We sell servo drives and motors from a catalogue to builders of machine tools.
We need a self-cooled servo motor with a holding brake and a multiturn encoder for their feed axes, where it turns a feed screw or a gearbox.

1. Output: 38 N m at standstill without time limit, 148 N m for short peaks, speeds up to 4,000 rpm. The air is still, at 0 to 40 °C.
2. Supply: our 400 V drive. Its DC link may fall to 540 V. It gives 40 A at standstill, 180 A for peaks, and 24 V for the brake.
3. Smooth slow feed: cogging below 2% of 38 N m, peak to peak.
4. Hold 60 N m with the power off.
5. Know its position over at least 3,000 turns after a power cut, without a battery.
6. Mounting: a 130 mm centring bore and four M12 screws on a 215 mm circle. Couplings clamp a plain shaft end, 32 k6 by 60 mm, with an M12 centre thread.
7. Carry 2,000 N sideways at the middle of the shaft end. Bearings must last 10,000 hours at a mean 2,000 rpm under that load.
8. Fit our cables. The power plug has an M58 x 1.5 nut, carries phases, earth, brake and temperature sensor, and comes from the drive end. The encoder plug is M23.
9. Space: 500 mm behind the mounting face and 220 mm square. Only the cable connections may stand higher, up to 190 mm above the shaft's axis.
10. At most 55 kg, ready for a hoist.
11. IP65 with both cables plugged in, under coolant splash.
12. Whatever wears where the shaft comes out, the encoder and the power socket must be replaceable with the rotor in place.
13. 3,000 a year, at a works cost of no more than €1,300. Shorter motors of the same frame will follow and should share tooling.
14. We are an electric motor works. Coils are wound by hand, so the number of coils and the ease of winding set our output.

## Design

**1. What the feed axis loads**

Three cases size the motor: 38 N m held in still air, which sets the heat; 148 N m peaks, which load the shaft and the torque joints; and 2,000 N on the shaft end, which sets the bearings. Housing and winding may run near 140 °C, so the fits between aluminium and steel must hold there as well as cold.

**2. Keep the heat in the stator**

An induction rotor carries current too, and its heat can leave only through the running gap and the shaft. I use permanent magnets, so nearly all the standstill loss arises in the stator, against the housing.

The rotor is 117 mm across and 200 long in a 119 bore, a gap of 1 mm. At 38 N m the shear at its surface is 38 / (2π × 0.0585² × 0.2) = 8.8 kPa, which is modest for a motor without forced cooling.

Forty neodymium arcs 3.5 thick are glued to the core under a 0.5 glass band. At 4,000 rpm each 36 g magnet pulls outward with 0.036 × 0.056 × 419² = 354 N. The eight in a packet put 8 × 354 / 2π = 451 N in the band, or 23 MPa over its 0.5 by 40 section.

**3. Seven turns, between two limits of the drive**

Eight poles in 24 slots allow a single-layer winding of twelve coils. A double-layer winding needs 24, twice the hand work. Six coils have their heads set back over the yoke, and the other six pass above them, so each set is wound without lifting the other.

Each phase has four coils of seven turns in series and gives 73 V per 1,000 rpm cold.

- At 4,000 rpm the peak is 73 × 4 × √2 = 413 V, below the 540 V link.
- Nine turns would need 531 V and leave only 9 V for the winding's own drop. I also keep more in hand than the 68 V that eight would leave.
- Standstill takes about 35 A. Six turns would need 41 A, over the drive's 40.

Eight strands of 1.12 wire give 7.9 mm², or 4.4 A/mm². In 3.5 kg of hot copper that makes about 190 W.

**4. Cogging is cancelled in the rotor**

With three slots to each pole, all magnets meet the teeth in step, and a straight rotor would cog hard. Slanting the stator's slots by one pitch moves them 15.6 mm sideways over the stack and makes hand winding awkward.

Instead the rotor is five packets of 80 sheets, each turned 3° further, which together span the 15° slot pitch. This costs about 4% of the torque constant. The shorter motors can use fewer of the same packets, with the turn per packet set anew.

**5. One profile cools, clamps and carries**

A cast housing needs a new die for every length. An extrusion in 6063-T6 is sawn to length, so cost and the coming shorter motors both decide for it. It is 191 mm square and 361 long. Its 24 grooves, 6 deep, raise the perimeter from 0.76 to about 0.98 m, so 190 W leaves through about 0.35 m².

The stator is shrunk in with 0.33 mm on 178, without pins. Aluminium outgrows steel by 178 × 11e-6 × 120 = 0.235 mm at 140 °C, so 0.095 remains. The lifting eyes stand in recessed corners, with the shields' M8 threads in the solid metal beside them.

**6. The brake decides which bearing locates the shaft**

The bought 70 N m magnet brake works across a 0.4 mm gap. If the front bearing located the shaft, the 328 mm of aluminium from there to the brake's seat would grow 328 × 11e-6 × 120 = 0.43 mm more than the same length of steel. The gap would more than double. So the rear bearing, next to the brake, locates the shaft.

Its outer ring stands 0.15 proud of its seat, and a screwed steel retainer clamps it, because the aluminium seat loosens when hot. The front bearing slides against a wave spring. Two shims, chosen by measurement, set the brake's gap and take up its hub's float.

**7. Shaft and bearings under the side load**

The bearings stand 353 mm apart, and the load acts 57 in front of the first. The front one carries 2,000 × 410 / 353 = 2.32 kN, plus about 0.1 kN of rotor weight. A 6208, rated at about 29 kN, gives (29 / 2.42)³ = 1,720 million turns, or 14,300 hours at 2,000 rpm. The rear one carries 2,000 × 57 / 353 = 0.32 kN, some weight and the spring's 0.24 kN, so a 6206, rated at 19.5 kN, is enough.

At the 32 mm shoulder, bending gives 19 MPa and 148 N m gives 23 MPa of shear, 44 MPa combined before the notch effect. Even a factor of 3 makes this 132 MPa, and C45 bears about 200 in fatigue.

**8. Encoder in the rear shield**

A separate encoder cup adds a joint, a seal and a centring error. The rear shield therefore runs back as a tube 107 across, closed by a shallow lid.

The optical encoder counts 4,096 turns through gears, so it needs no battery. It sits in a taper in the shaft. A flat stainless spring stops its case from turning but lets it follow run-out.

**9. A connector that opens toward the hands**

The power plug comes from the drive end. The connector splits along a 35.5° diagonal that passes below the barrel at the front, so socket and barrel lift off together with the hood. The leads lie folded inside, long enough for crimping in the open. The brake's pair ends in a plug pushed through the housing, clear of the armature.

**10. Seals that stand the heat**

All seals are fluoro rubber. The shaft lip runs at π × 0.038 × 67 = 8 m/s, and its seat opens outward. Metal stops set the flat gaskets to 20% squeeze.

**Making it at 3,000 a year**

- Shields: A356, gravity die cast with 1.2 to 2° of draft and 1.5 mm of stock, then turned. Pressure dies of this size cost too much at this volume.
- Lid, connector base and hood: A380, pressure die cast, for their thin walls and small dies.
- Stator and rotor sheets: 0.5 mm electrical steel, from progressive dies.
- Shaft: C45, turned, with a hardened seal track and ground seats.
- Slot insulation and two gaskets: cut with steel rules.
- Retainer, balance plates and coupling sleeve: turned.
- Encoder's spring: laser-cut from hard stainless strip. Its circuit board: FR4.
- Bought: magnets, bearings, brake, encoder, contacts and sockets.

**Putting it together**

1. Weld the stator stack and line its slots. Wind and wedge the short coils, lay in the separators, wind and wedge the long coils, then link and impregnate them.
2. Heat the housing to 150 °C and push the stator in from the front to its shoulder.
3. Shrink packets and balance plates onto the shaft. Glue the magnets, wind the band, balance the rotor, and fit the front bearing.
4. Screw rear bearing, retainer and brake body to the rear shield.
5. Fit shims, key and armature. Press the rear group on and check the gap with a feeler gauge.
6. Guide the rotor in from the rear and screw the rear shield down. Fit the wave spring, front shield and seal.
7. Plug in the brake, fit the connector, then the encoder, lid and eyes.

For service, the seal comes out from the front, the encoder after four lid screws, and the power socket with its hood.

**Check against the brief**

1. Output: shaft strength met; 38 N m in still air at 40 °C, the 148 N m peak and 4,000 rpm under load to be tested.
2. Supply: about 35 A of 40 and 24 V for the brake, met; 413 V of 540 is without load, so the winding's drop at speed must be worked out; peak current, estimated at 159 A of 180, to be tested.
3. Cogging: estimated at 1%, to be tested.
4. Holding: 70 N m by the brake's rating against 60, met cold; with the motor hot its magnet weakens, so the maker's hot rating is needed, then a test.
5. Position: 4,096 turns against 3,000, met.
6. Mounting: 130 mm pilot, four 14 mm holes on 215, plain shaft end 32.01 (middle of k6) by 60 with M12 thread, met.
7. Side load: 14,300 hours by load against 10,000, met; grease life at heat to be tested.
8. Cables: M58 x 1.5 toward the drive end, eight contacts and M23, met; pin layout and key must still be checked against the buyer's plugs.
9. Space: 440.5 mm of 500 behind the face; flange 192 mm square of 220; eyes at most 102 mm to the side and 101 above the axis, connector 170 of 190 above; met.
10. Mass: 49 kg of 55, met; each of the two eyes is rated at 140 kg.
11. IP65: to be tested. The power socket is tight only with its plug in.
12. Service: all three parts come out as above with the rotor in place, met.
13. Cost: not costed; to be worked out against €1,300 before release. The extruded housing and packet rotor serve it, and both carry over to shorter motors.
14. Winding: twelve coils in straight slots, met.

Still open:

- At its loosest the stator fit is 0.25 mm, which leaves about 0.015 at 140 °C. By estimate this still holds 430 N m, but if the metals differ by 12e-6 instead of 11e-6, nothing remains. It needs a closer fit or a pin, and a hot torque test.
- At its tightest the stator fit is 0.415 mm, and 0.454 at 0 °C. If the steel did not give, the housing would carry 0.454 / 178 × 70,000 = 179 MPa, above the alloy's minimum yield of 170. The tolerances of bore and sheets must be narrowed.
- The encoder is rated to 120 °C, but the shields may reach 140. It needs a heat break or a higher rating, unless its room, measured at full load, stays below 120.

design.py (build123d, millimetres) builds the pieces and their assembly, and ends with product, the parts list, where each made piece names the folder of its shop programs. Its other words: bodies: what moves as one, the first standing still; joins: how the copies of a body hold; joints: a tree, each at 0 in the pose drawn; loose: taken away before the rest moves; cables: drawn only; order: each copy with the way it comes from, and how far; show: about six seconds of the product at work; stands: false if it is held, hung or bolted down; mounted: what a wall, door or bench holds; part_of: the larger machine; yearly: how many are made in a year; spec: the ratings, loads, sizes and flows of such a product; drives: what moves each axis; tools: tool points with their payload; tolerances: datums, sizes and fits that matter, by piece. Part 1 of 3:

FILE: design.py
"""Self-cooled permanent magnet servo motor, frame 100: 38 N m, holding brake, multiturn encoder.

The shaft lies along x, the flange face is x = 0. Round pieces are built about z, which points to the drive end.
"""
import functools
import math

from build123d import *


FLANGE = 192
FLANGE_T = 16
FLANGE_CORNER, FLANGE_EDGE = 20, 0.6
MOUNT_PCD, MOUNT_HOLE = 215, 14
PILOT_D, PILOT_H, PILOT_BORE = 130, 4, 112
PILOT_FLOOR = -1.5  # behind the shaft's shoulder, so that a hub seated there runs free
SHAFT_END_D, SHAFT_END_L = 32.01, 60
AXIS_Z = FLANGE / 2

# ---- Housing
HOUSING = 191
HOUSING_L = 361
REAR_X, TOP = -FLANGE_T - HOUSING_L, AXIS_Z + HOUSING / 2
RECESS, RECESS_R = 65, 13
GROOVES, GROOVE_W, GROOVE_DEPTH = (39.5, 50, 59), 5, 6
RIB_R = 0.8
EXTRUDED_BORE = 173
FRONT_SEAT_D, STATOR_D, REAR_SEAT_D = 179, 178, 176
FRONT_SEAT_L = 14
SHIELD_PCD = 200
REAR_SCREW_ANGLES = (36, 144, 216, 324)
FRONT_SCREW_ANGLES = (54, 126, 234, 306)
SHIELD_THREAD_L = 22
EYES = ((-257, -84, 0), (-77, 84, 40))  # x, y and the angle at which the ring comes to rest; it turns clear of the recess's wall
EYE_SEAT_D, EYE_SEAT, EYE_THREAD_L = 21, RECESS - 0.3, 15
WINDOW_X, WINDOW, WINDOW_R = -300, 34, 9
EARTH_X, EARTH_Y, EARTH_SEAT_W = -327, 6.5, 12
BARE_SEAT = 0.3  # depth of the seats that carry earth current; they are masked from the paint
BRAKE_PLUG_X, BRAKE_PLUG_Y, BRAKE_PLUG_HOLE = -327, -7, 14
LABEL_X, LABEL_L, LABEL_W, LABEL_T = -96, 72, 30, 0.25

# ---- Fits, seals and castings
SPIGOT_L, SPIGOT_PLAY, EDGE_BREAK = 10, 0.1, 0.5
CORD, CORD_GROOVE_W, CORD_GROOVE_DEPTH = 2, 2.7, 1.5
GASKET_T, GASKET_GAP = 1, 0.8
STOCK = 1.5  # machining allowance on the shields
DRAFT = 2  # gravity die
DIE_STOCK, DIE_DRAFT, CORE_DRAFT = 0.6, 0.8, 1.5  # pressure die
CLEARANCE = {2.5: 2.7, 3: 3.4, 4: 4.5, 5: 5.5, 6: 6.6, 8: 9}
PITCH = {2.5: 0.45, 3: 0.5, 4: 0.7, 5: 0.8, 6: 1, 8: 1.25, 12: 1.75}

# ---- Stator: 24 slots, 12 coils of 7 turns (8 strands of 1.12), four in series to a phase, in star; 73 V per 1000 rpm cold, 68 V hot
STACK_FRONT, STACK_L, SHEET_T = -72, 200, 0.5
STACK_REAR = STACK_FRONT - STACK_L
SHEETS = round(STACK_L / SHEET_T)
STATOR_BORE = 119
STATOR_SHRINK = 0.33  # put in with the housing at 150 C; it still grips at the winding's cut-out
SLOTS, TOOTH_W, SLOT_MOUTH = 24, 8, 3
SLOT_START, SLOT_CENTRE = 60.7, 73  # from the axis to the shoulder behind the tooth tips and to the round end's centre
SLOT_PITCH = 360 / SLOTS
SLOT_R = SLOT_CENTRE * math.sin(math.radians(SLOT_PITCH / 2)) - TOOTH_W / 2
WELD_GROOVES, WELD_GROOVE_R = 6, 2
# The wedge is a cap inside the liner: the two lap by 4 along the slot, and stand as far out of the stack.
LINER_T, LINER_PLAY, LINER_OUT = 0.35, 0.02, 4
WEDGE_LEG, WEDGE_R = 4.5, 0.5
LINER_START, BUNDLE_INSET = SLOT_START + 0.1, LINER_PLAY + LINER_T + 0.01
BUNDLE_START, BUNDLE_LEAN = SLOT_START + LINER_T + 0.05, 10.5  # the wires draw in between the wedge's legs
COIL_SPAN = 3 * SLOT_PITCH
LOW_TIER, HIGH_TIER = (5, 19), (19.5, 31.5)  # end turns, from the stack's face
COIL_INNER, COIL_MIDDLE, COIL_OUTER, TIER_GAP = 66, 79, 86.5, 1.5
SEPARATOR_ARC, SEPARATOR_H = 37, 18  # film inside each short coil's head
TIER_BORE, TIER_NOTCH, TIER_NOTCH_W, TIER_NOTCH_R = 120, 78, 34, 2  # film between the tiers, notched for the long coils' sides
TAPE_T, LINK_L, SHORT_LEG_W = 0.4, 9, 8.5
TAIL_D, TAIL_R, TAIL_HOLE = 4.5, 80.5, 5  # the short coils' sleeved ends pass through the film to the links
LINKS_X = STACK_REAR - LOW_TIER[1] - LINER_T - LINK_L / 2

# ---- Rotor: 8 poles, running gap 1
# Five packets of sheets, each with its ring of magnets, are staggered over one slot pitch: this cancels the cogging to about 1% of the rated torque.
POLES, PACKETS = 8, 5
PACKET_L, PACKET_SHEETS, STAGGER = STACK_L / PACKETS, SHEETS // PACKETS, SLOT_PITCH / PACKETS
CORE_D, CORE_BORE, CORE_SHRINK = 109, 50, 0.08
MAGNET_T, MAGNET_ARC, BAND_T = 3.5, 36, 0.5
MAGNET_PLAY = 0.5  # along its packet, filled by the glue
MAGNET_L = PACKET_L - MAGNET_PLAY
CORE_RIB_H = 1.5  # between the magnet rows
CORE_HOLE_D, CORE_HOLE_PCD = 15, 72
PLATE_D, PLATE_T = 115, 8
PLATE_BORE = 49.95  # shrunk on at 180 C, tighter than the sheets, since aluminium outgrows the hot shaft

# ---- Bearings 6208 and 6206, shaft seal
FRONT_BEARING, FRONT_BEARING_X = (40, 80, 18), -36  # bore, outside, width; its rear face
REAR_BEARING, REAR_BEARING_X = (30, 62, 16), -388
SEAT_PRESS, SEAT_PLAY = 0.012, 0.02
WAVE_OD, WAVE_ID, WAVE_T, WAVE_H, WAVES = 79.4, 69, 0.8, 3.5, 4  # 5.2 high when free
SEAL_D, SEAL_OD, SEAL_W, SEAL_X = 38, 52, 7, -3
# DIN 471 by shaft size: thickness, groove diameter, groove width, lug height, back width
CIRCLIPS = {30: (1.5, 28.6, 1.6, 5, 3.5), 35: (1.5, 33, 1.6, 5.6, 3.9), 40: (1.75, 37.5, 1.85, 6, 4.4)}

# ---- Front shield, inside
FRONT_WALL, FRONT_HUB_D, FRONT_HUB_X, FRONT_RIM_D = 8, 96, -37, 162
FRONT_LIP_D, FRONT_RIBS, FRONT_RIB_W, FRONT_RIB_X = 44, 8, 5, -21
FRONT_COUNTERBORE_D, FRONT_COUNTERBORE_L = 14, 8.5

# ---- Rear shield with the encoder housing; z from the housing's rear face
RIM_D, RIM_T, EAR_R, BLIND_EAR_R = 189, 8, 7, 5.5
CONE_Z, TUBE_D, TUBE_Z = -13, 107, -52
RIM_EDGE_R, ROOT_BLEND = 0.8, 2.5
LID_PCD, LUG_W, LID_THREAD_L = 112, 9, 10
ROOM_D, ROOM_Z, LID_SEAT_D, LID_SEAT_L = 97, -17, 99, 8
LEDGE_D, LEDGE_H = 80, 1.5  # the torque spring stands on this ledge, clear of the floor
REAR_HUB_D, REAR_RIM_D, REAR_LIP_D = 108, 162, 54
BRAKE_SEAT_Z, BRAKE_PILOT_D, BRAKE_PILOT_L = 13, 92, 2
HUB_PCD, RETAINER_D, RETAINER_T = 78, 91, 5.5
RETAINER_Z = REAR_BEARING_X + REAR_BEARING[2] - REAR_X
RETAINER_GAP = 0.15  # the outer ring stands proud of its seat, so that the retainer squeezes it and lands on its rim before it yields
HUB_COUNTERBORE_D, HUB_COUNTERBORE_L = {5: 10, 6: 11}, {5: 7.3, 6: 7.5}
DOWEL_D, DOWEL_L, DOWEL_DEPTH, DOWEL_PRESS, DOWEL_HOLE, DOWEL_ANGLE = 5, 20, 8, 0.02, 5.2, 67.5  # clocks the retainer and the brake
SOCKET_X, SOCKET_ANGLE, PAD_R, PAD_W, PAD_Z = -412.5, 110, 56, 34, -15
SOCKET_FLANGE, SOCKET_FLANGE_T, SOCKET_SCREWS, SOCKET_HOLE = 26, 3, 19.8, 18  # M23 flange socket
SOCKET_BODY_H, SOCKET_H, SOCKET_D, SOCKET_BORE = 23, 35, 23, 14
CAP_D, CAP_H, CAP_WALL, CAP_RIM_D, CAP_RIM_H = 26.5, 12, 1, 27.5, 2
SOCKET_THREAD_L, CAP_PRESS = 5, 0.08
SOCKET_COLLAR_D = 20.5  # bears on the bare pad inside the gasket, and earths the cable's screen

# ---- Encoder lid; z from the end of the encoder housing
LID_X = REAR_X + TUBE_Z
LID_FLANGE_T, LID_CROWN_D, LID_H, LID_CROWN_R = 5, 101, 11.5, 3.5
LID_WALL, LID_SPIGOT_L, LID_BORE = 2.5, 6.5, 91
PRY_D, PRY_DEPTH, PRY_PCD, PRY_ANGLES = 8, 1.5, 110, (60, 240)  # notches to lever the lid off its O-ring

# ---- Brake: permanent magnet, 70 N m, released by 24 V
BRAKE_D, BRAKE_L, BRAKE_BORE, BRAKE_GAP = 126, 42, 56, 0.4
BRAKE_X = REAR_X + BRAKE_SEAT_Z
BRAKE_COIL = (41, 54, 17, 40)  # radii and heights
ARMATURE_T, BRAKE_HUB_D, BRAKE_HUB_L, BRAKE_SHAFT_D = 7, 52, 40, 35
BRAKE_HUB_X = -308  # its front face
# Both shims are chosen in steps of 0.1: the one at the circlip sets the gap, the one at the shoulder takes up the hub's float.
SHIM_OD, SHIM_T = 45, 1  # DIN 988
BRAKE_CLIP_X = BRAKE_HUB_X - BRAKE_HUB_L - SHIM_T
BRAKE_PLUG, BRAKE_PLUG_Z, BRAKE_SOCKET_Z, BRAKE_SOCKET_WALL, BRAKE_WAYS = (7, 10), (70, 102), 82, 1.2, 3  # heights from the axis
KEY_W, KEY_H, KEY_L, KEY_DEPTH, KEY_X = 10, 8, 32, 5, -329  # DIN 6885

# ---- Shaft
SHAFT_REAR_X = -392
FRONT_SEAT_X, SHOULDER_D, COLLAR_D, COLLAR_L, NECK_D = -12, 48, 58, 6, 44
CORE_FRONT, CORE_REAR = STACK_FRONT + PLATE_T, STACK_REAR - PLATE_T
END_THREAD_L = 28  # DIN 332 D M12
TAPER_D, TAPER_L, TAPER_THREAD_L = 9.25, 13, 10  # 1:10 for the encoder

# ---- Encoder
SPRING_T, SPRING_RING, SPRING_ANGLE, SPRING_PCD = 0.4, (55, 67), 22.5, 88
BLADE_W, BLADE_R, BLADE_ROOT_W, SPRING_EYE_D, SPRING_FOOT, SPRING_BLEND = 1.2, 36.5, 6, 7, 4, 0.8
SPRING_THREAD_L = 7
SPRING_X = REAR_X + ROOM_Z - SPRING_T
ENCODER_D, ENCODER_L, ENCODER_POST, ENCODER_PCD, ENCODER_SHAFT_L, ENCODER_PAD_H = 50, 23, 4, 41, 16.5, 1.5
ENCODER_X = SPRING_X - ENCODER_PAD_H
BOARD_D, BOARD_T, BOARD_HOLE, BOARD_PCD, BOARD_PLUG_R = 58, 1.6, 9, 44, 24.4
BOARD_X = ENCODER_X - ENCODER_L - ENCODER_POST
BOARD_SCREW_ANGLES = (30, 150, 270)  # on the board, whose y points to the socket

# ---- Power connector; x from its rear face, z from its underside
CONNECTOR_X = -341.5
CONNECTOR_Z = TOP + GASKET_GAP
CONNECTOR_L, CONNECTOR_W, CONNECTOR_R = 77, 68, 3
SEAM_Z, SEAM_ANGLE = 68.5, 35.5
SEAM_SLOPE = math.tan(math.radians(SEAM_ANGLE))
HOOD_SEAM_Z = SEAM_Z + GASKET_GAP / math.cos(math.radians(SEAM_ANGLE))
BASE_WALL, BASE_FRONT_WALL, BASE_FLOOR = 4, 6.5, 4
SETBACK, SETBACK_Z = 3.5, (5, 10.5)
BASE_SCREWS = [(x, y) for x in (11, 63) for y in (-22, 22)]
BASE_SEAT_D = 10
BASE_OPENING, BASE_OPENING_R = (8, 59, 35), 9  # from, to, width
FOOT_D, FOOT_HOLE, HOOD_RIM = 9, 9.5, 1.2  # metal stops that set the squeeze of the two gaskets
BASE_GASKET = (1, CONNECTOR_L - SETBACK - 0.5, CONNECTOR_W - 2)
BASE_LAND, BASE_RELIEF, RELIEF_DRAFT = 3, 0.5, 30  # only this land squeezes the gasket, which bulges into the relief inside it
GASKET_OPENING, GASKET_OPENING_R = (8.5, 57.5, 30), 8
HOOD_SCREWS = [(x, y) for x in (26.5, 53.5) for y in (-30.2, 30.2)]
BOSS_R, SEAT_W, SEAT_H, SEAT_R, SCALLOP_R = 5.5, 9.5, 6.8, 3.45, 3.7
HOOD_REAR_W, HOOD_FLANGE_H, HOOD_EDGE_R, HOOD_BLEND = 53.5, 8, 1, 1.5
LIP_T, LIP_H, LIP_PLAY = 2.8, 6, 0.05
DIMPLE_X, DIMPLE_D = 4, 3
HOOD_WALL, HOOD_FRONT_WALL, HOOD_THREAD_L = 3, 4.5, 10
BARREL_D, BARREL_Z, BARREL_X = 57, 44.5, 97.5
SLEEVE_SEAT_D, INSERT_D, INSERT_COLLAR_X, INSERT_COLLAR_T = 52, 44, 78, 3
SLEEVE_X = INSERT_COLLAR_X + INSERT_COLLAR_T
SLEEVE_D, SLEEVE_PITCH, SLEEVE_L = 58, 1.5, 33  # M58 x 1.5 for the cable plug's nut
SLEEVE_SHOULDER = BARREL_X - SLEEVE_X
SLEEVE_GROOVE_D = 54  # the ring behind the thread keeps the nut from shaking loose
SLEEVE_MOUTH_D, SLEEVE_MOUTH_L, MOUTH_LAND = 48, 8, 2.5  # the ring in this bore seals on the plug's nose
SLEEVE_KEY_W, SLEEVE_KEY_R = 4, 23.5
# The pattern fits one way round only. The plug's key enters first, 4 ahead of earth; the phases follow, then brake and sensor.
POWER_PINS = {"U": (-12, -4), "V": (0, -12), "W": (12, -4)}
EARTH_PIN = (0, 14)
SIGNAL_PINS = {"brake +": (-15, 7), "brake -": (-9, 13), "sensor +": (15, 7), "sensor -": (9, 13)}
EARTH_TIP, POWER_TIP, SIGNAL_TIP = 24, 21, 19  # from the collar's rear face
# Each live contact lies sunk in its own well at both ends, which gives 15 of creepage between the phases and the low voltages.
INSERT_REAR, PIN_TAIL, PIN_SEAT, WELL_FLOOR, INSERT_FRONT = -14, -9, -3, 6, 12
POWER_CONTACT, SIGNAL_CONTACT = (6, 3.6, 4), (3, 2, 1.6)  # shank, pin and crimp bore
EARTH_CLIP_T, EARTH_CLIP_W, EARTH_CLIP_L, EARTH_CLIP_Z, EARTH_CLIP_PRESS = 0.3, 3, 7.5, 7.3, 0.15
SLEEVE_PRESS, CONTACT_BARB = 0.09, 0.3
POWER_LEAD_D, SIGNAL_LEAD_D = 4.5, 1.8
LOOP_REAR, LOOP_FRONT, POWER_BEND, SIGNAL_BEND = 24, 43, 14, 6  # the leads' spare length lies folded between these
LUG_T, LUG_W, LUG_L, LUG_TUBE, LUG_BARREL_L, EARTH_WASHER_T = 1.7, 9.5, 18.25, 5.5, 8, 1.2

GUARD_WALL, GUARD_L = 2, 58


def polar(radius, angle):
    return radius * math.cos(math.radians(angle)), radius * math.sin(math.radians(angle))


def rise(length, angle):
    return length * math.tan(math.radians(angle))


def section(*points, radii=None):
    """Half of a round piece's section, as (radius, z); radii rounds the corners of those numbers."""
    with BuildSketch(Plane.XZ) as half:
        Polygon(*points, align=None)
        for corner, radius in (radii or {}).items():
            fillet(half.vertices().sort_by_distance(points[corner])[0], radius)
    return half.sketch


def ring(inner, outer, low, high):
    return section((inner, low), (outer, low), (outer, high), (inner, high))


def corners(face):
    """The vertices at which its outlines change direction."""
    pairs = [pair for wire in face.wires() for edges in [wire.order_edges()] for pair in zip(edges, [*edges[1:], edges[0]])]
    return [face.vertices().sort_by_distance(a @ 1)[0] for a, b in pairs if (a % 1).dot(b % 0) < 0.99]


def drill_depth(d, thread):
    """Full-diameter depth of a blind tap hole: three pitches beyond the thread."""
    return thread + 3 * PITCH[d]


def tapped_hole(d, thread):
    """A blind tapped hole that goes down from z = 0, with its tap drill's point."""
    core, depth = (d - PITCH[d]) / 2, drill_depth(d, thread)
    with BuildPart(mode=Mode.PRIVATE) as hole:
        revolve(section((0, 0), (d / 2, 0), (d / 2, -thread), (core, -thread), (core, -depth), (0, -depth - rise(core, 20))), Axis.Z)
    return hole.part


FLIP = Rot(180, 0, 0)
REAR_SCREWS = [polar(SHIELD_PCD / 2, a) for a in REAR_SCREW_ANGLES]
FRONT_SCREWS = [polar(SHIELD_PCD / 2, a) for a in FRONT_SCREW_ANGLES]
MOUNT_HOLES = [polar(MOUNT_PCD / 2, 45 + 90 * i) for i in range(4)]
LID_SCREWS = [polar(LID_PCD / 2, 45 + 90 * i) for i in range(4)]
BRAKE_SCREWS = [polar(HUB_PCD / 2, 45 + 90 * i) for i in range(4)]
RETAINER_SCREWS = [polar(HUB_PCD / 2, 90 * i) for i in range(4)]
SPRING_SCREWS = [polar(SPRING_PCD / 2, SPRING_ANGLE + a) for a in (0, 180)]
SPRING_TURN = SPRING_ANGLE - math.degrees(math.acos(2 * BLADE_R / SPRING_PCD))  # of the blades, against the shield's axes
ENCODER_SCREWS = [polar(ENCODER_PCD / 2, SPRING_TURN + a) for a in (90, 270)]
DOWEL_AT = polar(HUB_PCD / 2, DOWEL_ANGLE)
PRY_NOTCHES = [polar(PRY_PCD / 2, a) for a in PRY_ANGLES]
BOARD_SCREWS = [polar(BOARD_PCD / 2, a) for a in BOARD_SCREW_ANGLES]
SOCKET_HOLES = [(u * SOCKET_SCREWS / 2, v * SOCKET_SCREWS / 2) for u in (-1, 1) for v in (-1, 1)]
PAD = Plane((*polar(PAD_R, SOCKET_ANGLE), SOCKET_X - REAR_X), x_dir=(0, 0, 1), z_dir=(*polar(1, SOCKET_ANGLE), 0))
BOARD_ON_ENCODER = Pos(0, 0, BOARD_X - ENCODER_X) * Rot(0, 0, SOCKET_ANGLE - 90) * Rot(0, 180, 0)
TAIL_ANGLE = COIL_SPAN / 2 + math.degrees(math.asin((SHORT_LEG_W + TAIL_D) / 2 / TAIL_R))
TAILS = [polar(TAIL_R, a + side * TAIL_ANGLE) for a in range(0, 360, 60) for side in (-1, 1)]
CONNECTOR_TAPS = [(CONNECTOR_X + x, y) for x, y in BASE_SCREWS] + [(EARTH_X, EARTH_Y)]


# ================================================================ Housing and shields
def housing_profile():
    """The extrusion: a square with recessed corners and three grooves on either side of each flat band."""
    half = HOUSING / 2
    with BuildSketch() as profile:
        Rectangle(HOUSING, HOUSING)
        with PolarLocations(0, 4):
            with Locations((half, half)):
                RectangleRounded(2 * (half - RECESS), 2 * (half - RECESS), RECESS_R, mode=Mode.SUBTRACT)
            with Locations(*[(half, side * at) for at in GROOVES for side in (-1, 1)]):
                RectangleRounded(2 * GROOVE_DEPTH, GROOVE_W, 1.5, mode=Mode.SUBTRACT)
        fillet([v for v in profile.vertices() if max(abs(v.X), abs(v.Y)) > half - 0.01], RIB_R)
        Circle(EXTRUDED_BORE / 2, mode=Mode.SUBTRACT)
    return profile.sketch


# From the front: seat for the front shield, shrink seat for the stator, its shoulder, seat for the rear shield.
HOUSING_BORE = [
    (FRONT_SEAT_D / 2 + 0.8, 0), (FRONT_SEAT_D / 2, -1.5), (FRONT_SEAT_D / 2, -FRONT_SEAT_L), (STATOR_D / 2, -FRONT_SEAT_L - 2),
    (STATOR_D / 2, STACK_REAR + FLANGE_T), (REAR_SEAT_D / 2, STACK_REAR + FLANGE_T),
    (REAR_SEAT_D / 2, 1.5 - HOUSING_L), (REAR_SEAT_D / 2 + 0.8, -HOUSING_L)]


def make_housing():
    """z = 0 is the front face, y points to the connector."""
    top = Plane((0, HOUSING / 2, FLANGE_T), x_dir=(0, 0, 1), z_dir=(0, 1, 0))
    with BuildPart() as housing:
        extrude(housing_profile(), amount=HOUSING_L, dir=(0, 0, -1))
        revolve(section((0, 0), *HOUSING_BORE, (0, -HOUSING_L)), Axis.Z, mode=Mode.SUBTRACT)
        with Locations(*FRONT_SCREWS):
            add(tapped_hole(8, SHIELD_THREAD_L), mode=Mode.SUBTRACT)
        with Locations(*REAR_SCREWS), Locations(Pos(0, 0, -HOUSING_L) * FLIP):
            add(tapped_hole(8, SHIELD_THREAD_L), mode=Mode.SUBTRACT)
        with BuildSketch(top):  # window for the leads, threads for the connector and the earth lug, hole for the brake's plug
            with Locations((WINDOW_X, 0)):
                RectangleRounded(WINDOW, WINDOW, WINDOW_R)
            with Locations(*CONNECTOR_TAPS):
                Circle(5 / 2)
            with Locations((BRAKE_PLUG_X, BRAKE_PLUG_Y)):
                Circle(BRAKE_PLUG_HOLE / 2)
        extrude(amount=-15, mode=Mode.SUBTRACT)
        with BuildSketch(top):  # bare seat for the earth lug
            with Locations(((EARTH_X + WINDOW_X) / 2, EARTH_Y)):
                SlotCenterToCenter(WINDOW_X - EARTH_X, EARTH_SEAT_W)
        extrude(amount=-BARE_SEAT, mode=Mode.SUBTRACT)
        with Locations(top.offset(EYE_SEAT - HOUSING / 2)), Locations(*[(x, y) for x, y, _ in EYES]):
            Cylinder(EYE_SEAT_D / 2, 5, align=(Align.CENTER, Align.CENTER, Align.MIN), mode=Mode.SUBTRACT)
            add(tapped_hole(8, EYE_THREAD_L), mode=Mode.SUBTRACT)
    return housing.part


def spigot(seat, face, way, length=SPIGOT_L):
    """A spigot's outline from its face to its end, with a lead-in; way is the direction in which it stands."""
    r = (seat - SPIGOT_PLAY) / 2
    return [(r, face), (r, face + way * (length - 1)), (r - 0.6, face + way * length)]


def cord_groove(seat, face, way, start=3.5):
    """An O-ring's groove in such a spigot: floor radius, lower and upper z."""
    return (seat / 2 - CORD_GROOVE_DEPTH, *sorted((face + way * start, face + way * (start + CORD_GROOVE_W))))


FRONT_SPIGOT = spigot(FRONT_SEAT_D, -FLANGE_T, -1)
FRONT_GROOVE = cord_groove(FRONT_SEAT_D, -FLANGE_T, -1)
WAVE_X = FRONT_BEARING_X + FRONT_BEARING[2]
FRONT_BORE = [
    (FRONT_BEARING[1] / 2 + 0.6, FRONT_HUB_X), ((FRONT_BEARING[1] + SEAT_PLAY) / 2, FRONT_HUB_X + 1),
    ((FRONT_BEARING[1] + SEAT_PLAY) / 2, WAVE_X + WAVE_H), (FRONT_LIP_D / 2, WAVE_X + WAVE_H), (FRONT_LIP_D / 2, STOCK + 1)]
# The seal's bore opens to the outside, so that a worn seal is changed with the motor closed.
SEAL_BORE = [(SEAL_OD / 2 + 0.5, PILOT_FLOOR), (SEAL_OD / 2, SEAL_X), (SEAL_OD / 2, SEAL_X - SEAL_W)]
FRONT_PILOT = [(PILOT_D / 2, 0), (PILOT_D / 2, PILOT_H - 0.6), (PILOT_D / 2 - 0.6, PILOT_H)]
FRONT_RECESS = [(PILOT_BORE / 2 + 0.5, PILOT_H), (PILOT_BORE / 2, PILOT_H - 0.5), (PILOT_BORE / 2, PILOT_FLOOR)]
FLANGE_REACH = 124  # radius that clears the flange's corners


def flange_outline():
    with BuildSketch(Plane.XY.offset(STOCK)) as outline:
        Rectangle(FLANGE, FLANGE)
        chamfer(outline.vertices(), FLANGE_CORNER)
        fillet(outline.vertices(), 4)
    return outline.sketch


@functools.cache
def front_shield_casting():
    """As it leaves the die, which parts at the flange face; a riser stood on its closed middle."""
    back, end, hub = -FLANGE_T - STOCK, -FLANGE_T - SPIGOT_L - STOCK, FRONT_HUB_X - STOCK
    seat, bore, lip = FRONT_SEAT_D / 2 + STOCK, FRONT_BEARING[1] / 2 - STOCK, FRONT_LIP_D / 2 - STOCK
    step = WAVE_X + WAVE_H - STOCK
    with BuildPart() as shield:
        extrude(flange_outline(), amount=back - STOCK, taper=1.2)
        chamfer(shield.edges().group_by(Axis.Z)[0], STOCK + FLANGE_EDGE)
        revolve(section((FRONT_RIM_D / 2, back + 1), (seat + rise(11, DRAFT), back + 1), (seat, end), (FRONT_RIM_D / 2, end)), Axis.Z)
        revolve(section((0, -FRONT_WALL), (FRONT_RIM_D / 2, -FRONT_WALL), (FRONT_RIM_D / 2 + rise(20, DRAFT), end), (0, end), radii={1: 4}), Axis.Z, mode=Mode.SUBTRACT)
        revolve(section((0, 1 - FRONT_WALL), (FRONT_HUB_D / 2 + 6, 1 - FRONT_WALL), (FRONT_HUB_D / 2 + 6, -FRONT_WALL),
                        (FRONT_HUB_D / 2 + rise(30, DRAFT), -FRONT_WALL), (FRONT_HUB_D / 2, hub), (0, hub), radii={3: 4}), Axis.Z)
        with BuildSketch(Plane.XY.offset(1 - FRONT_WALL)):
            with PolarLocations((FRONT_HUB_D + FRONT_RIM_D) / 4, FRONT_RIBS):
                Rectangle((FRONT_RIM_D - FRONT_HUB_D) / 2 + 6, FRONT_RIB_W + 1)
        extrude(amount=FRONT_RIB_X + FRONT_WALL - 1, taper=DRAFT)
        revolve(section((PILOT_BORE / 2 - STOCK - 0.5, STOCK), (PILOT_D / 2 + STOCK + 0.5, STOCK),
                        (PILOT_D / 2 + STOCK, PILOT_H + STOCK), (PILOT_BORE / 2 - STOCK, PILOT_H + STOCK)), Axis.Z)
        revolve(section((0, SEAL_X - STOCK), (lip - rise(12, DRAFT), SEAL_X - STOCK), (lip, step), (bore - rise(22, DRAFT), step), (bore, hub), (0, hub),
                        radii={1: 2, 3: 3}), Axis.Z, mode=Mode.SUBTRACT)
    return shield.part


def make_front_shield():
    """z = 0 is the flange face."""
    end = FRONT_SPIGOT[-1][1]
    with BuildPart() as shield:
        add(front_shield_casting())
        revolve(section((FLANGE_REACH, -FLANGE_T), *FRONT_SPIGOT, (FRONT_RIM_D / 2 - 2, end), (FRONT_RIM_D / 2 - 2, end - 3), (FLANGE_REACH, end - 3)), Axis.Z, mode=Mode.SUBTRACT)
        revolve(ring(FRONT_GROOVE[0], FRONT_SEAT_D / 2, *FRONT_GROOVE[1:]), Axis.Z, mode=Mode.SUBTRACT)
        revolve(section((0, FRONT_HUB_X - 3), (FRONT_HUB_D / 2 + 2, FRONT_HUB_X - 3), (FRONT_HUB_D / 2 + 2, FRONT_HUB_X), *FRONT_BORE, (0, FRONT_BORE[-1][1])), Axis.Z, mode=Mode.SUBTRACT)
        revolve(section((FLANGE_REACH, 0), *FRONT_PILOT, *FRONT_RECESS, *SEAL_BORE, (0, SEAL_BORE[-1][1]), (0, PILOT_H + 3), (FLANGE_REACH, PILOT_H + 3)), Axis.Z, mode=Mode.SUBTRACT)
        with Locations(*MOUNT_HOLES):
            Hole(MOUNT_HOLE / 2)
        with Locations(*FRONT_SCREWS):
            CounterBoreHole(CLEARANCE[8] / 2, FRONT_COUNTERBORE_D / 2, FRONT_COUNTERBORE_L)
    return shield.part


REAR_SPIGOT = spigot(REAR_SEAT_D, 0, 1)
REAR_GROOVE = cord_groove(REAR_SEAT_D, 0, 1)
REAR_BORE = [
    (BRAKE_PILOT_D / 2 + 0.5, BRAKE_SEAT_Z), (BRAKE_PILOT_D / 2, BRAKE_SEAT_Z - 0.5), (BRAKE_PILOT_D / 2, RETAINER_Z - RETAINER_GAP),
    (REAR_BEARING[1] / 2 + 0.6, RETAINER_Z - RETAINER_GAP), (REAR_BEARING[1] / 2, RETAINER_Z - RETAINER_GAP - 1), (REAR_BEARING[1] / 2, REAR_BEARING_X - REAR_X),
    (REAR_LIP_D / 2, REAR_BEARING_X - REAR_X), (REAR_LIP_D / 2, ROOM_Z - STOCK - 1)]
ENCODER_ROOM = [
    (LID_SEAT_D / 2 + 0.7, TUBE_Z), (LID_SEAT_D / 2, TUBE_Z + 1.3), (LID_SEAT_D / 2, TUBE_Z + LID_SEAT_L),
    (ROOM_D / 2, TUBE_Z + LID_SEAT_L + 1), (ROOM_D / 2, ROOM_Z), (LEDGE_D / 2, ROOM_Z), (LEDGE_D / 2 - 0.5, ROOM_Z + LEDGE_H)]
RIM_REACH = SHIELD_PCD / 2 + EAR_R + 2
LUG_REACH = LID_PCD / 2 + LUG_W / 2 + 3


def rim_outline():
    """A round rim with a screw ear and a blind ear at each corner recess of the housing."""
    with BuildSketch(Plane.XY.offset(STOCK)) as outline:
        Circle(RIM_D / 2)
        for angles, radius in ((REAR_SCREW_ANGLES, EAR_R), (FRONT_SCREW_ANGLES, BLIND_EAR_R)):
            for angle in angles:
                with Locations(polar(SHIELD_PCD / 2 - 5, angle)):
                    SlotCenterToCenter(10, 2 * radius, rotation=angle)
        fillet([v for v in outline.vertices() if abs(math.hypot(v.X, v.Y) - RIM_D / 2) < 0.01 and abs(v.Y) > 1], 2)
    return outline.sketch


@functools.cache
def rear_shield_casting():
    """As it leaves the die, which parts at the joint face."""
    end, hub, tube = SPIGOT_L + STOCK, BRAKE_SEAT_Z + STOCK, TUBE_Z - STOCK
    seat, room, pilot = REAR_SEAT_D / 2 + STOCK, ROOM_D / 2 - 1, BRAKE_PILOT_D / 2 - STOCK
    bore, lip, step = REAR_BEARING[1] / 2 - STOCK, REAR_LIP_D / 2 - STOCK, REAR_BEARING_X - REAR_X + STOCK
    root = TUBE_D / 2 + rise(CONE_Z - tube, 1.2)
    with BuildPart() as shield:
        extrude(rim_outline(), amount=-RIM_T - STOCK, taper=DRAFT)
        fillet(shield.edges().group_by(Axis.Z)[0], RIM_EDGE_R)
        revolve(section((0, -RIM_T), (RIM_D / 2 - 3, -RIM_T), (root + ROOT_BLEND, CONE_Z), (root, CONE_Z - ROOT_BLEND), (TUBE_D / 2, tube), (0, tube), radii={2: 2, 3: 2}), Axis.Z)
        lug, blend = LUG_W + 2 * rise(-RIM_T - tube, 1.2), ROOT_BLEND - RIM_T - CONE_Z
        for wide, high, taper in ((lug, -RIM_T - tube, 1.2), (lug + 2 * blend - 1, blend, 45)):  # four lugs for the lid's screws, and their blends
            with BuildSketch(Plane.XY.offset(-RIM_T)):
                with PolarLocations(LID_PCD / 2 - 4, 4, start_angle=45):
                    SlotCenterToCenter(8, wide)
            extrude(amount=-high, taper=taper)
        with BuildSketch(Plane.XY.offset(-RIM_T)):  # pad for the encoder socket
            with Locations(polar(PAD_R - 8, SOCKET_ANGLE)):
                RectangleRounded(21, PAD_W, 1.5, rotation=SOCKET_ANGLE)
        extrude(amount=tube + RIM_T, taper=1.2)
        revolve(section((0, STOCK), (seat + rise(10, DRAFT), STOCK), (seat, end), (REAR_HUB_D / 2, end), (REAR_HUB_D / 2 - 0.2, hub), (0, hub)), Axis.Z)
        revolve(section((REAR_HUB_D / 2, end), (REAR_HUB_D / 2 + rise(17, DRAFT), CONE_Z + 7), (REAR_RIM_D / 2, 6 - RIM_T), (REAR_RIM_D / 2 + rise(13, DRAFT), end),
                        radii={1: 3, 2: 3}), Axis.Z, mode=Mode.SUBTRACT)
        revolve(section((0, hub), (pilot, hub), (pilot - rise(8, DRAFT), RETAINER_Z + STOCK), (bore, RETAINER_Z + STOCK), (bore - rise(16, DRAFT), step),
                        (lip, step), (lip - rise(9, DRAFT), ROOM_Z - STOCK), (room - rise(35, DRAFT), ROOM_Z - STOCK), (room, tube), (0, tube),
                        radii={2: 2, 4: 2, 7: 3}), Axis.Z, mode=Mode.SUBTRACT)
    return shield.part


def dowel_hole():
    """Reamed for a press fit, down from z = 0, with its drill's point."""
    r, depth = (DOWEL_D - DOWEL_PRESS) / 2, DOWEL_DEPTH + 1
    with BuildPart(mode=Mode.PRIVATE) as hole:
        revolve(section((0, 0), (r, 0), (r, -depth), (0, -depth - rise(r, 20))), Axis.Z)
    return hole.part


def make_rear_shield():
    """z = 0 is the joint face on the housing."""
    with BuildPart() as shield:
        add(rear_shield_casting())
        revolve(section((RIM_REACH, 0), *REAR_SPIGOT, (REAR_RIM_D / 2 - 2, SPIGOT_L), (REAR_RIM_D / 2 - 2, SPIGOT_L + 3), (RIM_REACH, SPIGOT_L + 3)), Axis.Z, mode=Mode.SUBTRACT)
        revolve(ring(REAR_GROOVE[0], REAR_SEAT_D / 2, *REAR_GROOVE[1:]), Axis.Z, mode=Mode.SUBTRACT)
        revolve(section((0, BRAKE_SEAT_Z + 3), (REAR_HUB_D / 2 + 2, BRAKE_SEAT_Z + 3), (REAR_HUB_D / 2 + 2, BRAKE_SEAT_Z), *REAR_BORE, (0, REAR_BORE[-1][1])), Axis.Z, mode=Mode.SUBTRACT)
        revolve(section((0, TUBE_Z - 3), (LUG_REACH, TUBE_Z - 3), (LUG_REACH, TUBE_Z), *ENCODER_ROOM, (0, ROOM_Z + LEDGE_H)), Axis.Z, mode=Mode.SUBTRACT)
        with Locations(*REAR_SCREWS):
            Hole(CLEARANCE[8] / 2)
        for d, places in ((6, BRAKE_SCREWS), (5, RETAINER_SCREWS)):
            with Locations(*places), Locations(Pos(0, 0, ROOM_Z) * FLIP):
                Cylinder(HUB_COUNTERBORE_D[d] / 2, 2 * HUB_COUNTERBORE_L[d], mode=Mode.SUBTRACT)
                Cylinder(CLEARANCE[d] / 2, 2 * (RETAINER_Z - ROOM_Z), mode=Mode.SUBTRACT)
        with Locations((*DOWEL_AT, RETAINER_Z - RETAINER_GAP)):
            add(dowel_hole(), mode=Mode.SUBTRACT)
        with Locations(*SPRING_SCREWS), Locations(Pos(0, 0, ROOM_Z) * FLIP):
            add(tapped_hole(3, SPRING_THREAD_L), mode=Mode.SUBTRACT)
        with Locations(*LID_SCREWS), Locations(Pos(0, 0, TUBE_Z) * FLIP):
            add(tapped_hole(4, LID_THREAD_L), mode=Mode.SUBTRACT)
        with BuildSketch(PAD):  # the socket's seat is milled flat
            with Locations((PAD_Z - PAD.origin.Z, 0)):
                Rectangle(PAD_Z - TUBE_Z + 2, PAD_W + 2, align=(Align.MAX, Align.CENTER))
        extrude(amount=4, mode=Mode.SUBTRACT)
        with BuildSketch(PAD):
            Circle(SOCKET_HOLE / 2)
        extrude(amount=-12, mode=Mode.SUBTRACT)
        with Locations(PAD), Locations(*SOCKET_HOLES):  # blind, so that no water passes the gasket
            add(tapped_hole(2.5, SOCKET_THREAD_L), mode=Mode.SUBTRACT)
    return shield.part


LID_SPIGOT = spigot(LID_SEAT_D, 0, 1, LID_SPIGOT_L)
LID_GROOVE = cord_groove(LID_SEAT_D, 0, 1, start=1.6)


def lid_outline():
    with BuildSketch(Plane.XY.offset(DIE_STOCK)) as outline:
        Circle(TUBE_D / 2 + 0.1)
        with PolarLocations(LID_PCD / 2 - 4, 4, start_angle=45):
            SlotCenterToCenter(8, LUG_W + 0.2)
    return outline.sketch


@functools.cache
def encoder_lid_casting():
    end, seat, floor = LID_SPIGOT_L + DIE_STOCK, LID_SEAT_D / 2 + DIE_STOCK, LID_WALL - LID_H
    with BuildPart() as lid:
        extrude(lid_outline(), amount=-LID_FLANGE_T - DIE_STOCK, taper=DRAFT)
        revolve(section((0, -LID_FLANGE_T), (LID_CROWN_D / 2, -LID_FLANGE_T), (LID_CROWN_D / 2 - 0.4, -LID_H), (0, -LID_H), radii={2: LID_CROWN_R}), Axis.Z)
        revolve(section((0, DIE_STOCK), (seat + 0.3, DIE_STOCK), (seat, end), (0, end)), Axis.Z)
        revolve(section((0, floor), (LID_BORE / 2, floor), (LID_BORE / 2 + rise(end - floor, 2.5), end), (0, end), radii={1: 1.5}), Axis.Z, mode=Mode.SUBTRACT)
    return lid.part


def make_encoder_lid():
    """z = 0 is the joint face."""
    with BuildPart() as lid:
        add(encoder_lid_casting())
        revolve(section((LUG_REACH, 0), *LID_SPIGOT, (LID_BORE / 2 - 1, LID_SPIGOT_L), (LID_BORE / 2 - 1, LID_SPIGOT_L + 2), (LUG_REACH, LID_SPIGOT_L + 2)), Axis.Z, mode=Mode.SUBTRACT)
        revolve(ring(LID_GROOVE[0], LID_SEAT_D / 2, *LID_GROOVE[1:]), Axis.Z, mode=Mode.SUBTRACT)
        with Locations(*LID_SCREWS):
            Hole(CLEARANCE[4] / 2)
        with Locations(*PRY_NOTCHES):
            Hole(PRY_D / 2, PRY_DEPTH)
    return lid.part


def make_bearing_retainer():
    bore = REAR_LIP_D / 2
    with BuildPart() as retainer:
        revolve(ring(bore, RETAINER_D / 2, 0, RETAINER_T), Axis.Z)
        chamfer(retainer.edges().filter_by(GeomType.CIRCLE), EDGE_BREAK)
        with Locations(*BRAKE_SCREWS):
            Hole(CLEARANCE[6] / 2)
        with Locations(*RETAINER_SCREWS):
            Hole(5 / 2)
        with Locations(DOWEL_AT):
            Hole(DOWEL_HOLE / 2)
    return retainer.part


# ================================================================ Stator
def slot_flank(x, inset, lean=SLOT_PITCH / 2):
    """Half the slot's width at x from the axis; at half the slot pitch of lean the teeth have parallel sides."""
    return (SLOT_R - inset) / math.cos(math.radians(lean)) - rise(SLOT_CENTRE - x, lean)


def slot_outline(start, inset=0.0, lean=SLOT_PITCH / 2):
    """A pear-shaped slot along +x, from start to its round end, less inset all round."""
    radius, half = SLOT_R - inset, slot_flank(start, inset, lean)
    x, y = polar(radius, 90 + lean)
    with BuildSketch(mode=Mode.PRIVATE) as slot:
        with BuildLine():
            Polyline((SLOT_CENTRE + x, y), (start, half), (start, -half), (SLOT_CENTRE + x, -y))
            ThreePointArc((SLOT_CENTRE + x, -y), (SLOT_CENTRE + radius, 0), (SLOT_CENTRE + x, y))
        make_face()
    return slot.sketch


def make_stator_lamination():
    slot = slot_outline(SLOT_START)
    with BuildPart() as sheet:
        with BuildSketch():
            Circle((STATOR_D + STATOR_SHRINK) / 2)
            Circle(STATOR_BORE / 2, mode=Mode.SUBTRACT)
            with PolarLocations(0, SLOTS, start_angle=SLOT_PITCH / 2):
                add(slot, mode=Mode.SUBTRACT)
                with Locations((SLOT_START, 0)):
                    Rectangle(4, SLOT_MOUTH, mode=Mode.SUBTRACT)
            with PolarLocations(STATOR_D / 2, WELD_GROOVES):
                Circle(WELD_GROOVE_R, mode=Mode.SUBTRACT)
        extrude(amount=SHEET_T)
    return sheet.part


def make_slot_liner():
    """z = 0 is the stack's rear face; it lies in the slot along +x."""
    outside, inside = slot_outline(LINER_START, LINER_PLAY), slot_outline(LINER_START - 1, LINER_PLAY + LINER_T)
    with BuildPart() as liner:
        with BuildSketch(Plane.XY.offset(-LINER_OUT)):
            add(outside)
            add(inside, mode=Mode.SUBTRACT)
        extrude(amount=STACK_L + 2 * LINER_OUT)
    return liner.part


WEDGE_HALF = slot_flank(SLOT_START, LINER_PLAY + LINER_T)


def make_slot_wedge():
    """A channel of film on the tooth tips, its legs inside the liner's; placed like the liner."""
    cos, sin = polar(1, SLOT_PITCH / 2)
    tip = (SLOT_START + WEDGE_LEG * cos, WEDGE_HALF + WEDGE_LEG * sin)
    side = [(SLOT_START, WEDGE_HALF), tip, (tip[0] + LINER_T * sin, tip[1] - LINER_T * cos),
            (SLOT_START + LINER_T, slot_flank(SLOT_START + LINER_T, LINER_PLAY + 2 * LINER_T))]
    with BuildPart() as wedge:
        with BuildSketch(Plane.XY.offset(-LINER_OUT)) as channel:
            Polygon(*[(x, -y) for x, y in side], *side[::-1], align=None)
            outer, inner = channel.vertices().group_by(Axis.X)[:2]
            fillet(inner, WEDGE_R)
            fillet(outer, WEDGE_R + LINER_T)
        extrude(amount=STACK_L + 2 * LINER_OUT)
    return wedge.part


def make_phase_separator():
    """It lies inside a short coil's head, where the sides of the two other phases pass."""
    with BuildPart() as separator:
        revolve(Rot(0, 0, -SEPARATOR_ARC / 2) * ring(COIL_MIDDLE - LINER_T, COIL_MIDDLE, 0, SEPARATOR_H), Axis.Z, SEPARATOR_ARC)
    return separator.part


def make_tier_separator():
    """It lies on the short coils' heads, under the long coils' heads and the links."""
    with BuildPart() as separator:
        with BuildSketch() as flat:
            Circle(COIL_OUTER)
            RegularPolygon(TIER_BORE / 2, 6, major_radius=False, mode=Mode.SUBTRACT)
            with PolarLocations(0, 6):
                Rectangle(TIER_NOTCH, TIER_NOTCH_W, align=(Align.MIN, Align.CENTER), mode=Mode.SUBTRACT)
            fillet(flat.face().inner_wires()[0].vertices(), TIER_NOTCH_R)
            with Locations(*TAILS):
                Circle(TAIL_HOLE / 2, mode=Mode.SUBTRACT)
        extrude(amount=LINER_T)
    return separator.part


def end_turns(inner, outer, tier, radius):
    """Sections of a coil's two heads, on the plane of its first side."""
    with BuildSketch(Plane.XZ.rotated((0, 0, -COIL_SPAN / 2)), mode=Mode.PRIVATE) as heads:
        with Locations(((inner + outer) / 2, STACK_L + sum(tier) / 2), ((inner + outer) / 2, -sum(tier) / 2)):
            RectangleRounded(outer - inner, tier[1] - tier[0], radius)
    return heads.sketch


def coil_sides(reach):
    """The two bundles that fill a coil's slots, standing reach beyond each end of the stack."""
    bundle = slot_outline(BUNDLE_START, BUNDLE_INSET, BUNDLE_LEAN)
    with BuildPart(mode=Mode.PRIVATE) as sides:
        with BuildSketch(Plane.XY.offset(-reach)):
            with PolarLocations(0, 2, start_angle=-COIL_SPAN / 2, angular_range=COIL_SPAN, endpoint=True):
                add(bundle)
        extrude(amount=STACK_L + 2 * reach)
        fillet(sides.edges().group_by(Axis.Z)[0] + sides.edges().group_by(Axis.Z)[-1], 2.5)
    return sides.part


def make_long_coil():
    """Its heads pass over the short coils' sides, in the upper tier."""
    with BuildPart() as coil:
        add(coil_sides(HIGH_TIER[1] - 0.5))
        revolve(end_turns(COIL_INNER, COIL_MIDDLE - TIER_GAP, HIGH_TIER, 4), Axis.Z, COIL_SPAN)
    return coil.part


def make_short_coil():
    """Its heads are pressed back over the yoke, in the lower tier."""
    with BuildPart() as coil:
        add(coil_sides(LOW_TIER[1] - 0.3))
        revolve(end_turns(COIL_MIDDLE, COIL_OUTER, LOW_TIER, 2.5), Axis.Z, COIL_SPAN)
        for side in (-1, 1):
            with BuildSketch(Plane.YZ.rotated((0, 0, side * COIL_SPAN / 2)).offset(SLOT_CENTRE - 2)):
                with Locations((0, STACK_L + sum(LOW_TIER) / 2), (0, -sum(LOW_TIER) / 2)):
                    RectangleRounded(SHORT_LEG_W, LOW_TIER[1] - LOW_TIER[0] - 1, 3)
            extrude(amount=COIL_OUTER - SLOT_CENTRE + 1.5)
    return coil.part


def make_coil_links():
    """The sleeved ends of the coils, laced into a ring: three links a phase, and the star point."""
    inner = SLOT_CENTRE + SLOT_R - BUNDLE_INSET
    with BuildPart() as links:
        revolve(section((inner, 0), (COIL_OUTER, 0), (COIL_OUTER, LINK_L), (inner, LINK_L), radii={0: 1, 1: 3, 2: 2, 3: 3}), Axis.Z)
        with BuildSketch(Plane.XY.offset(LINK_L / 2)):
            with Locations(*TAILS):
                Circle(TAIL_D / 2)
        extrude(amount=LINK_L / 2 + LOW_TIER[1] - LOW_TIER[0] - 3)
    return links.part


def make_tube(bore, outside, length):
    with BuildPart() as tube:
        revolve(ring(bore / 2, outside / 2, 0, length), Axis.Z)
    return tube.part


def make_temperature_sensor():
    with BuildPart() as sensor:
        with BuildSketch():
            SlotOverall(14, 4)
        extrude(amount=2.5)
        fillet(sensor.edges().group_by(Axis.Z)[-1], 1)
    return sensor.part


# ================================================================ Rotor
def circlip_groove(size, face, way):
    """Floor radius, lower and upper x of the groove that starts at face."""
    return (CIRCLIPS[size][1] / 2, *sorted((face, face + way * CIRCLIPS[size][2])))


SHAFT_GROOVES = {
    FRONT_BEARING[0]: circlip_groove(FRONT_BEARING[0], WAVE_X, 1),
    BRAKE_SHAFT_D: circlip_groove(BRAKE_SHAFT_D, BRAKE_CLIP_X - CIRCLIPS[BRAKE_SHAFT_D][0], 1),  # the magnet draws the hub against its rear flank
    REAR_BEARING[0]: circlip_groove(REAR_BEARING[0], REAR_BEARING_X, -1)}
# Steps from each end toward the collar: diameter, where it starts, and its lead-in (across, along).
SHAFT_FRONT_STEPS = [
    (SHAFT_END_D, SHAFT_END_L, (1, 1)), (SEAL_D, 0, (0.8, 2.2)), (FRONT_BEARING[0] + SEAT_PRESS, FRONT_SEAT_X, (0.4, 0.8)),
    (SHOULDER_D, FRONT_BEARING_X, (0.5, 0.5)), (COLLAR_D, CORE_FRONT + COLLAR_L, (0.5, 0.5))]
SHAFT_REAR_STEPS = [
    (REAR_BEARING[0] + SEAT_PRESS, SHAFT_REAR_X, (0.4, 0.6)), (BRAKE_SHAFT_D - 0.02, REAR_X + RETAINER_Z, (0.4, 0.6)),
    (NECK_D, BRAKE_HUB_X + SHIM_T, (0.5, 0.5)), (CORE_BORE + CORE_SHRINK, CORE_REAR - 4, (0.6, 2)), (COLLAR_D, CORE_FRONT, (0.5, 0.5))]
TAPER_BORE = [(TAPER_D / 2, SHAFT_REAR_X), ((TAPER_D - TAPER_L / 10) / 2, SHAFT_REAR_X + TAPER_L)]
END_CENTRE = [(9, SHAFT_END_L), (6.5, SHAFT_END_L - 2.5 / math.tan(math.radians(30))), (6.5, SHAFT_END_L - 9.5)]

def stepped(steps, way):
    """The outline of such steps; way is the direction from the end toward the collar."""
    outline = []
    for d, start, (across, along) in steps:
        outline += [(outline[-1][0], start)] if outline else []
        outline += [(d / 2 - across, start), (d / 2, start + way * along)]
    return outline


def make_shaft():
    """z = 0 is the shoulder of the shaft end, level with the flange face."""
    with BuildPart() as shaft:
        revolve(section(*END_CENTRE[::-1], *stepped(SHAFT_FRONT_STEPS, -1), *stepped(SHAFT_REAR_STEPS, 1)[::-1], *TAPER_BORE,
                        (0, TAPER_BORE[-1][1]), (0, END_CENTRE[-1][1])), Axis.Z)
        for size, (floor, low, high) in SHAFT_GROOVES.items():
            revolve(ring(floor, size / 2 + 0.5, low, high), Axis.Z, mode=Mode.SUBTRACT)
        with Locations((0, 0, SHAFT_END_L)):
            add(tapped_hole(12, END_THREAD_L), mode=Mode.SUBTRACT)
        with Locations(Pos(0, 0, TAPER_BORE[-1][1]) * FLIP):
            add(tapped_hole(4, TAPER_THREAD_L), mode=Mode.SUBTRACT)
        with BuildSketch(KEYWAY):
            SlotOverall(KEY_L, KEY_W)
        extrude(amount=KEY_H, mode=Mode.SUBTRACT)
    return shaft.part


KEYWAY = Plane((0, BRAKE_SHAFT_D / 2 - KEY_DEPTH, KEY_X), x_dir=(0, 0, 1), z_dir=(0, 1, 0))
CORE_RIB_W = 2 * CORE_D / 2 * math.sin(math.radians(180 / POLES - MAGNET_ARC / 2)) - 0.2


def make_rotor_lamination():
    with BuildPart() as sheet:
        with BuildSketch():
            Circle(CORE_D / 2)
            with PolarLocations(CORE_D / 2, POLES, start_angle=180 / POLES):
                RectangleRounded(2 * CORE_RIB_H, CORE_RIB_W, 0.4)
            Circle(CORE_BORE / 2, mode=Mode.SUBTRACT)
            with PolarLocations(CORE_HOLE_PCD / 2, POLES):
                Circle(CORE_HOLE_D / 2, mode=Mode.SUBTRACT)
        extrude(amount=SHEET_T)
    return sheet.part


def make_balance_plate():
    """It closes the magnet rows, and is spot-drilled as the balancing machine asks."""
    with BuildPart() as plate:
        revolve(ring(PLATE_BORE / 2, PLATE_D / 2, 0, PLATE_T), Axis.Z)
        chamfer(plate.edges().filter_by(GeomType.CIRCLE), EDGE_BREAK)
    return plate.part


def make_magnet():
    with BuildPart() as magnet:
        revolve(Rot(0, 0, -MAGNET_ARC / 2) * ring(CORE_D / 2, CORE_D / 2 + MAGNET_T, 0, MAGNET_L), Axis.Z, MAGNET_ARC)
    return magnet.part


# ================================================================ Power connector
def seam_plane(height):
    """The diagonal joint, where it passes the connector's rear face at this height."""
    return Plane((0, 0, height), x_dir=(math.cos(math.radians(SEAM_ANGLE)), 0, -math.sin(math.radians(SEAM_ANGLE))),
                 z_dir=(math.sin(math.radians(SEAM_ANGLE)), 0, math.cos(math.radians(SEAM_ANGLE))))


def along_seam(x):
    return x / math.cos(math.radians(SEAM_ANGLE))


def seam_outline(height, rear, front, width, inset=0.0):
    """A rounded rectangle on such a plane; rear, front and width as seen from above."""
    with BuildSketch(seam_plane(height), mode=Mode.PRIVATE) as outline:
        with Locations((along_seam(rear + front) / 2, 0)):
            RectangleRounded(along_seam(front - rear - 2 * inset), width - 2 * inset, CONNECTOR_R - inset / 2)
    return outline.sketch


def beside_seam(height, way):
    """All that lies above (1) or below (-1) the joint."""
    with BuildPart(mode=Mode.PRIVATE) as side:
        with BuildSketch(seam_plane(height)):
            Rectangle(600, 600)
        extrude(amount=way * 300)
    return side.part


def seat_height(x):
    return HOOD_SEAM_Z - SEAM_SLOPE * x + SEAT_H


def tap_top(x):
    """Where a hood screw's thread starts: on a flat just under the slope."""
    return SEAM_Z - SEAM_SLOPE * (x + CLEARANCE[4] / 2) - 0.5


@functools.cache
def connector_base_body():
    deep, (rear, front, across) = SEAM_Z + 5, BASE_GASKET
    with BuildPart() as body:
        loft([seam_outline(SEAM_Z, 0, CONNECTOR_L, CONNECTOR_W), seam_outline(SEAM_Z - deep, 0, CONNECTOR_L, CONNECTOR_W, rise(deep, DIE_DRAFT))], ruled=True)
        split(bisect_by=Plane.XY, keep=Keep.TOP)
        with BuildSketch(Plane.XZ):  # the front wall steps back toward the foot
            Polygon((CONNECTOR_L - SETBACK - 0.2, -1), (CONNECTOR_L + 1, -1), (CONNECTOR_L + 1, SETBACK_Z[1] + 1.5), (CONNECTOR_L - SETBACK, SETBACK_Z[0]), align=None)
        extrude(amount=CONNECTOR_W, both=True, mode=Mode.SUBTRACT)
        with BuildSketch():  # relief inside the sealing land
            with Locations(((rear + front) / 2, 0)):
                RectangleRounded(front - rear - 2 * BASE_LAND, across - 2 * BASE_LAND, CONNECTOR_R)
        extrude(amount=BASE_RELIEF, taper=RELIEF_DRAFT, mode=Mode.SUBTRACT)
        with Locations(*BASE_SCREWS), Locations((0, 0, BASE_RELIEF)):
            Cone(FOOT_D / 2 - 0.1, FOOT_D / 2, BASE_RELIEF + GASKET_GAP, align=(Align.CENTER, Align.CENTER, Align.MAX))
    return body.part


def base_boss(x, y, play=0.0):
    """It runs on past the joint."""
    joint = SEAM_Z - SEAM_SLOPE * x
    with BuildPart(mode=Mode.PRIVATE) as boss:
        with Locations((x, y, 0)):
            Cone(BOSS_R + play + rise(joint, 1), BOSS_R + play - rise(8, 1), joint + 8, align=(Align.CENTER, Align.CENTER, Align.MIN))
    return boss.part


@functools.cache
def connector_base_room():
    deep, walls = SEAM_Z + 5, (BASE_WALL, CONNECTOR_L - BASE_FRONT_WALL, CONNECTOR_W - 2 * BASE_WALL)
    with BuildPart() as room:
        loft([seam_outline(SEAM_Z + 1, *walls), seam_outline(SEAM_Z - deep, *walls, rise(deep, CORE_DRAFT - 0.3))], ruled=True)
        split(bisect_by=Plane.XY.offset(BASE_FLOOR), keep=Keep.TOP)
        for x, y in HOOD_SCREWS:  # bosses for the hood's screws
            add(base_boss(x, y), mode=Mode.SUBTRACT)
        with BuildSketch(Plane.XY.offset(BASE_FLOOR)):  # opening for the leads and the earth lug
            with Locations(((BASE_OPENING[0] + BASE_OPENING[1]) / 2, 0)):
                RectangleRounded(BASE_OPENING[1] - BASE_OPENING[0], BASE_OPENING[2], BASE_OPENING_R)
        extrude(amount=BASE_RELIEF - BASE_FLOOR, taper=4)
    return room.part


def make_connector_base():
    with BuildPart() as base:
        add(connector_base_body())
        add(connector_base_room(), mode=Mode.SUBTRACT)
        with Locations(*BASE_SCREWS):
            Cylinder(CLEARANCE[5] / 2, 2 * BASE_FLOOR + 1, mode=Mode.SUBTRACT)
            with Locations((0, 0, BASE_FLOOR)):  # bare seats: the four screws bond the base to the housing
                Hole(BASE_SEAT_D / 2, BARE_SEAT)
        for x, y in HOOD_SCREWS:
            with Locations((x, y, tap_top(x))):
                Cylinder(CLEARANCE[4] / 2, 8, align=(Align.CENTER, Align.CENTER, Align.MIN), mode=Mode.SUBTRACT)
                add(tapped_hole(4, HOOD_THREAD_L), mode=Mode.SUBTRACT)
    return base.part


def hood_section(x, width, inset, corner, draft):
    """The hood across x: flat on top, its corners rounded, its sides leaning for draft."""
    half, top, deep = width / 2 + 0.1 - inset, BARREL_Z + BARREL_D / 2 + 0.1 - inset, 80
    narrow, wide = half - rise(top - BARREL_Z, draft), half + rise(deep - top + BARREL_Z, draft)
    with BuildSketch(Plane.YZ.offset(x), mode=Mode.PRIVATE) as outline:
        Polygon((-wide, top - deep), (wide, top - deep), (narrow, top), (-narrow, top), align=None)
        fillet(outline.vertices().group_by(Axis.Y)[-1], corner)
    return outline.sketch


def hood_blend(x, radius):
    """The hood across x at the foot of its walls, where they run out into the flange."""
    floor, sunk = HOOD_SEAM_Z + HOOD_FLANGE_H - SEAM_SLOPE * x, 0.05
    width = HOOD_REAR_W + (BARREL_D - HOOD_REAR_W) * (x - BASE_WALL) / (CONNECTOR_L - BASE_WALL)
    reach = width / 2 + 0.1 + rise(BARREL_Z - floor, DIE_DRAFT) + radius - sunk
    with BuildSketch(Plane.YZ.offset(x), mode=Mode.PRIVATE) as outline:
        with Locations((0, floor - sunk)):
            Rectangle(2 * reach, 2 * radius)
            with Locations((-reach, radius), (reach, radius)):
                Circle(radius, mode=Mode.SUBTRACT)
    return outline.sketch
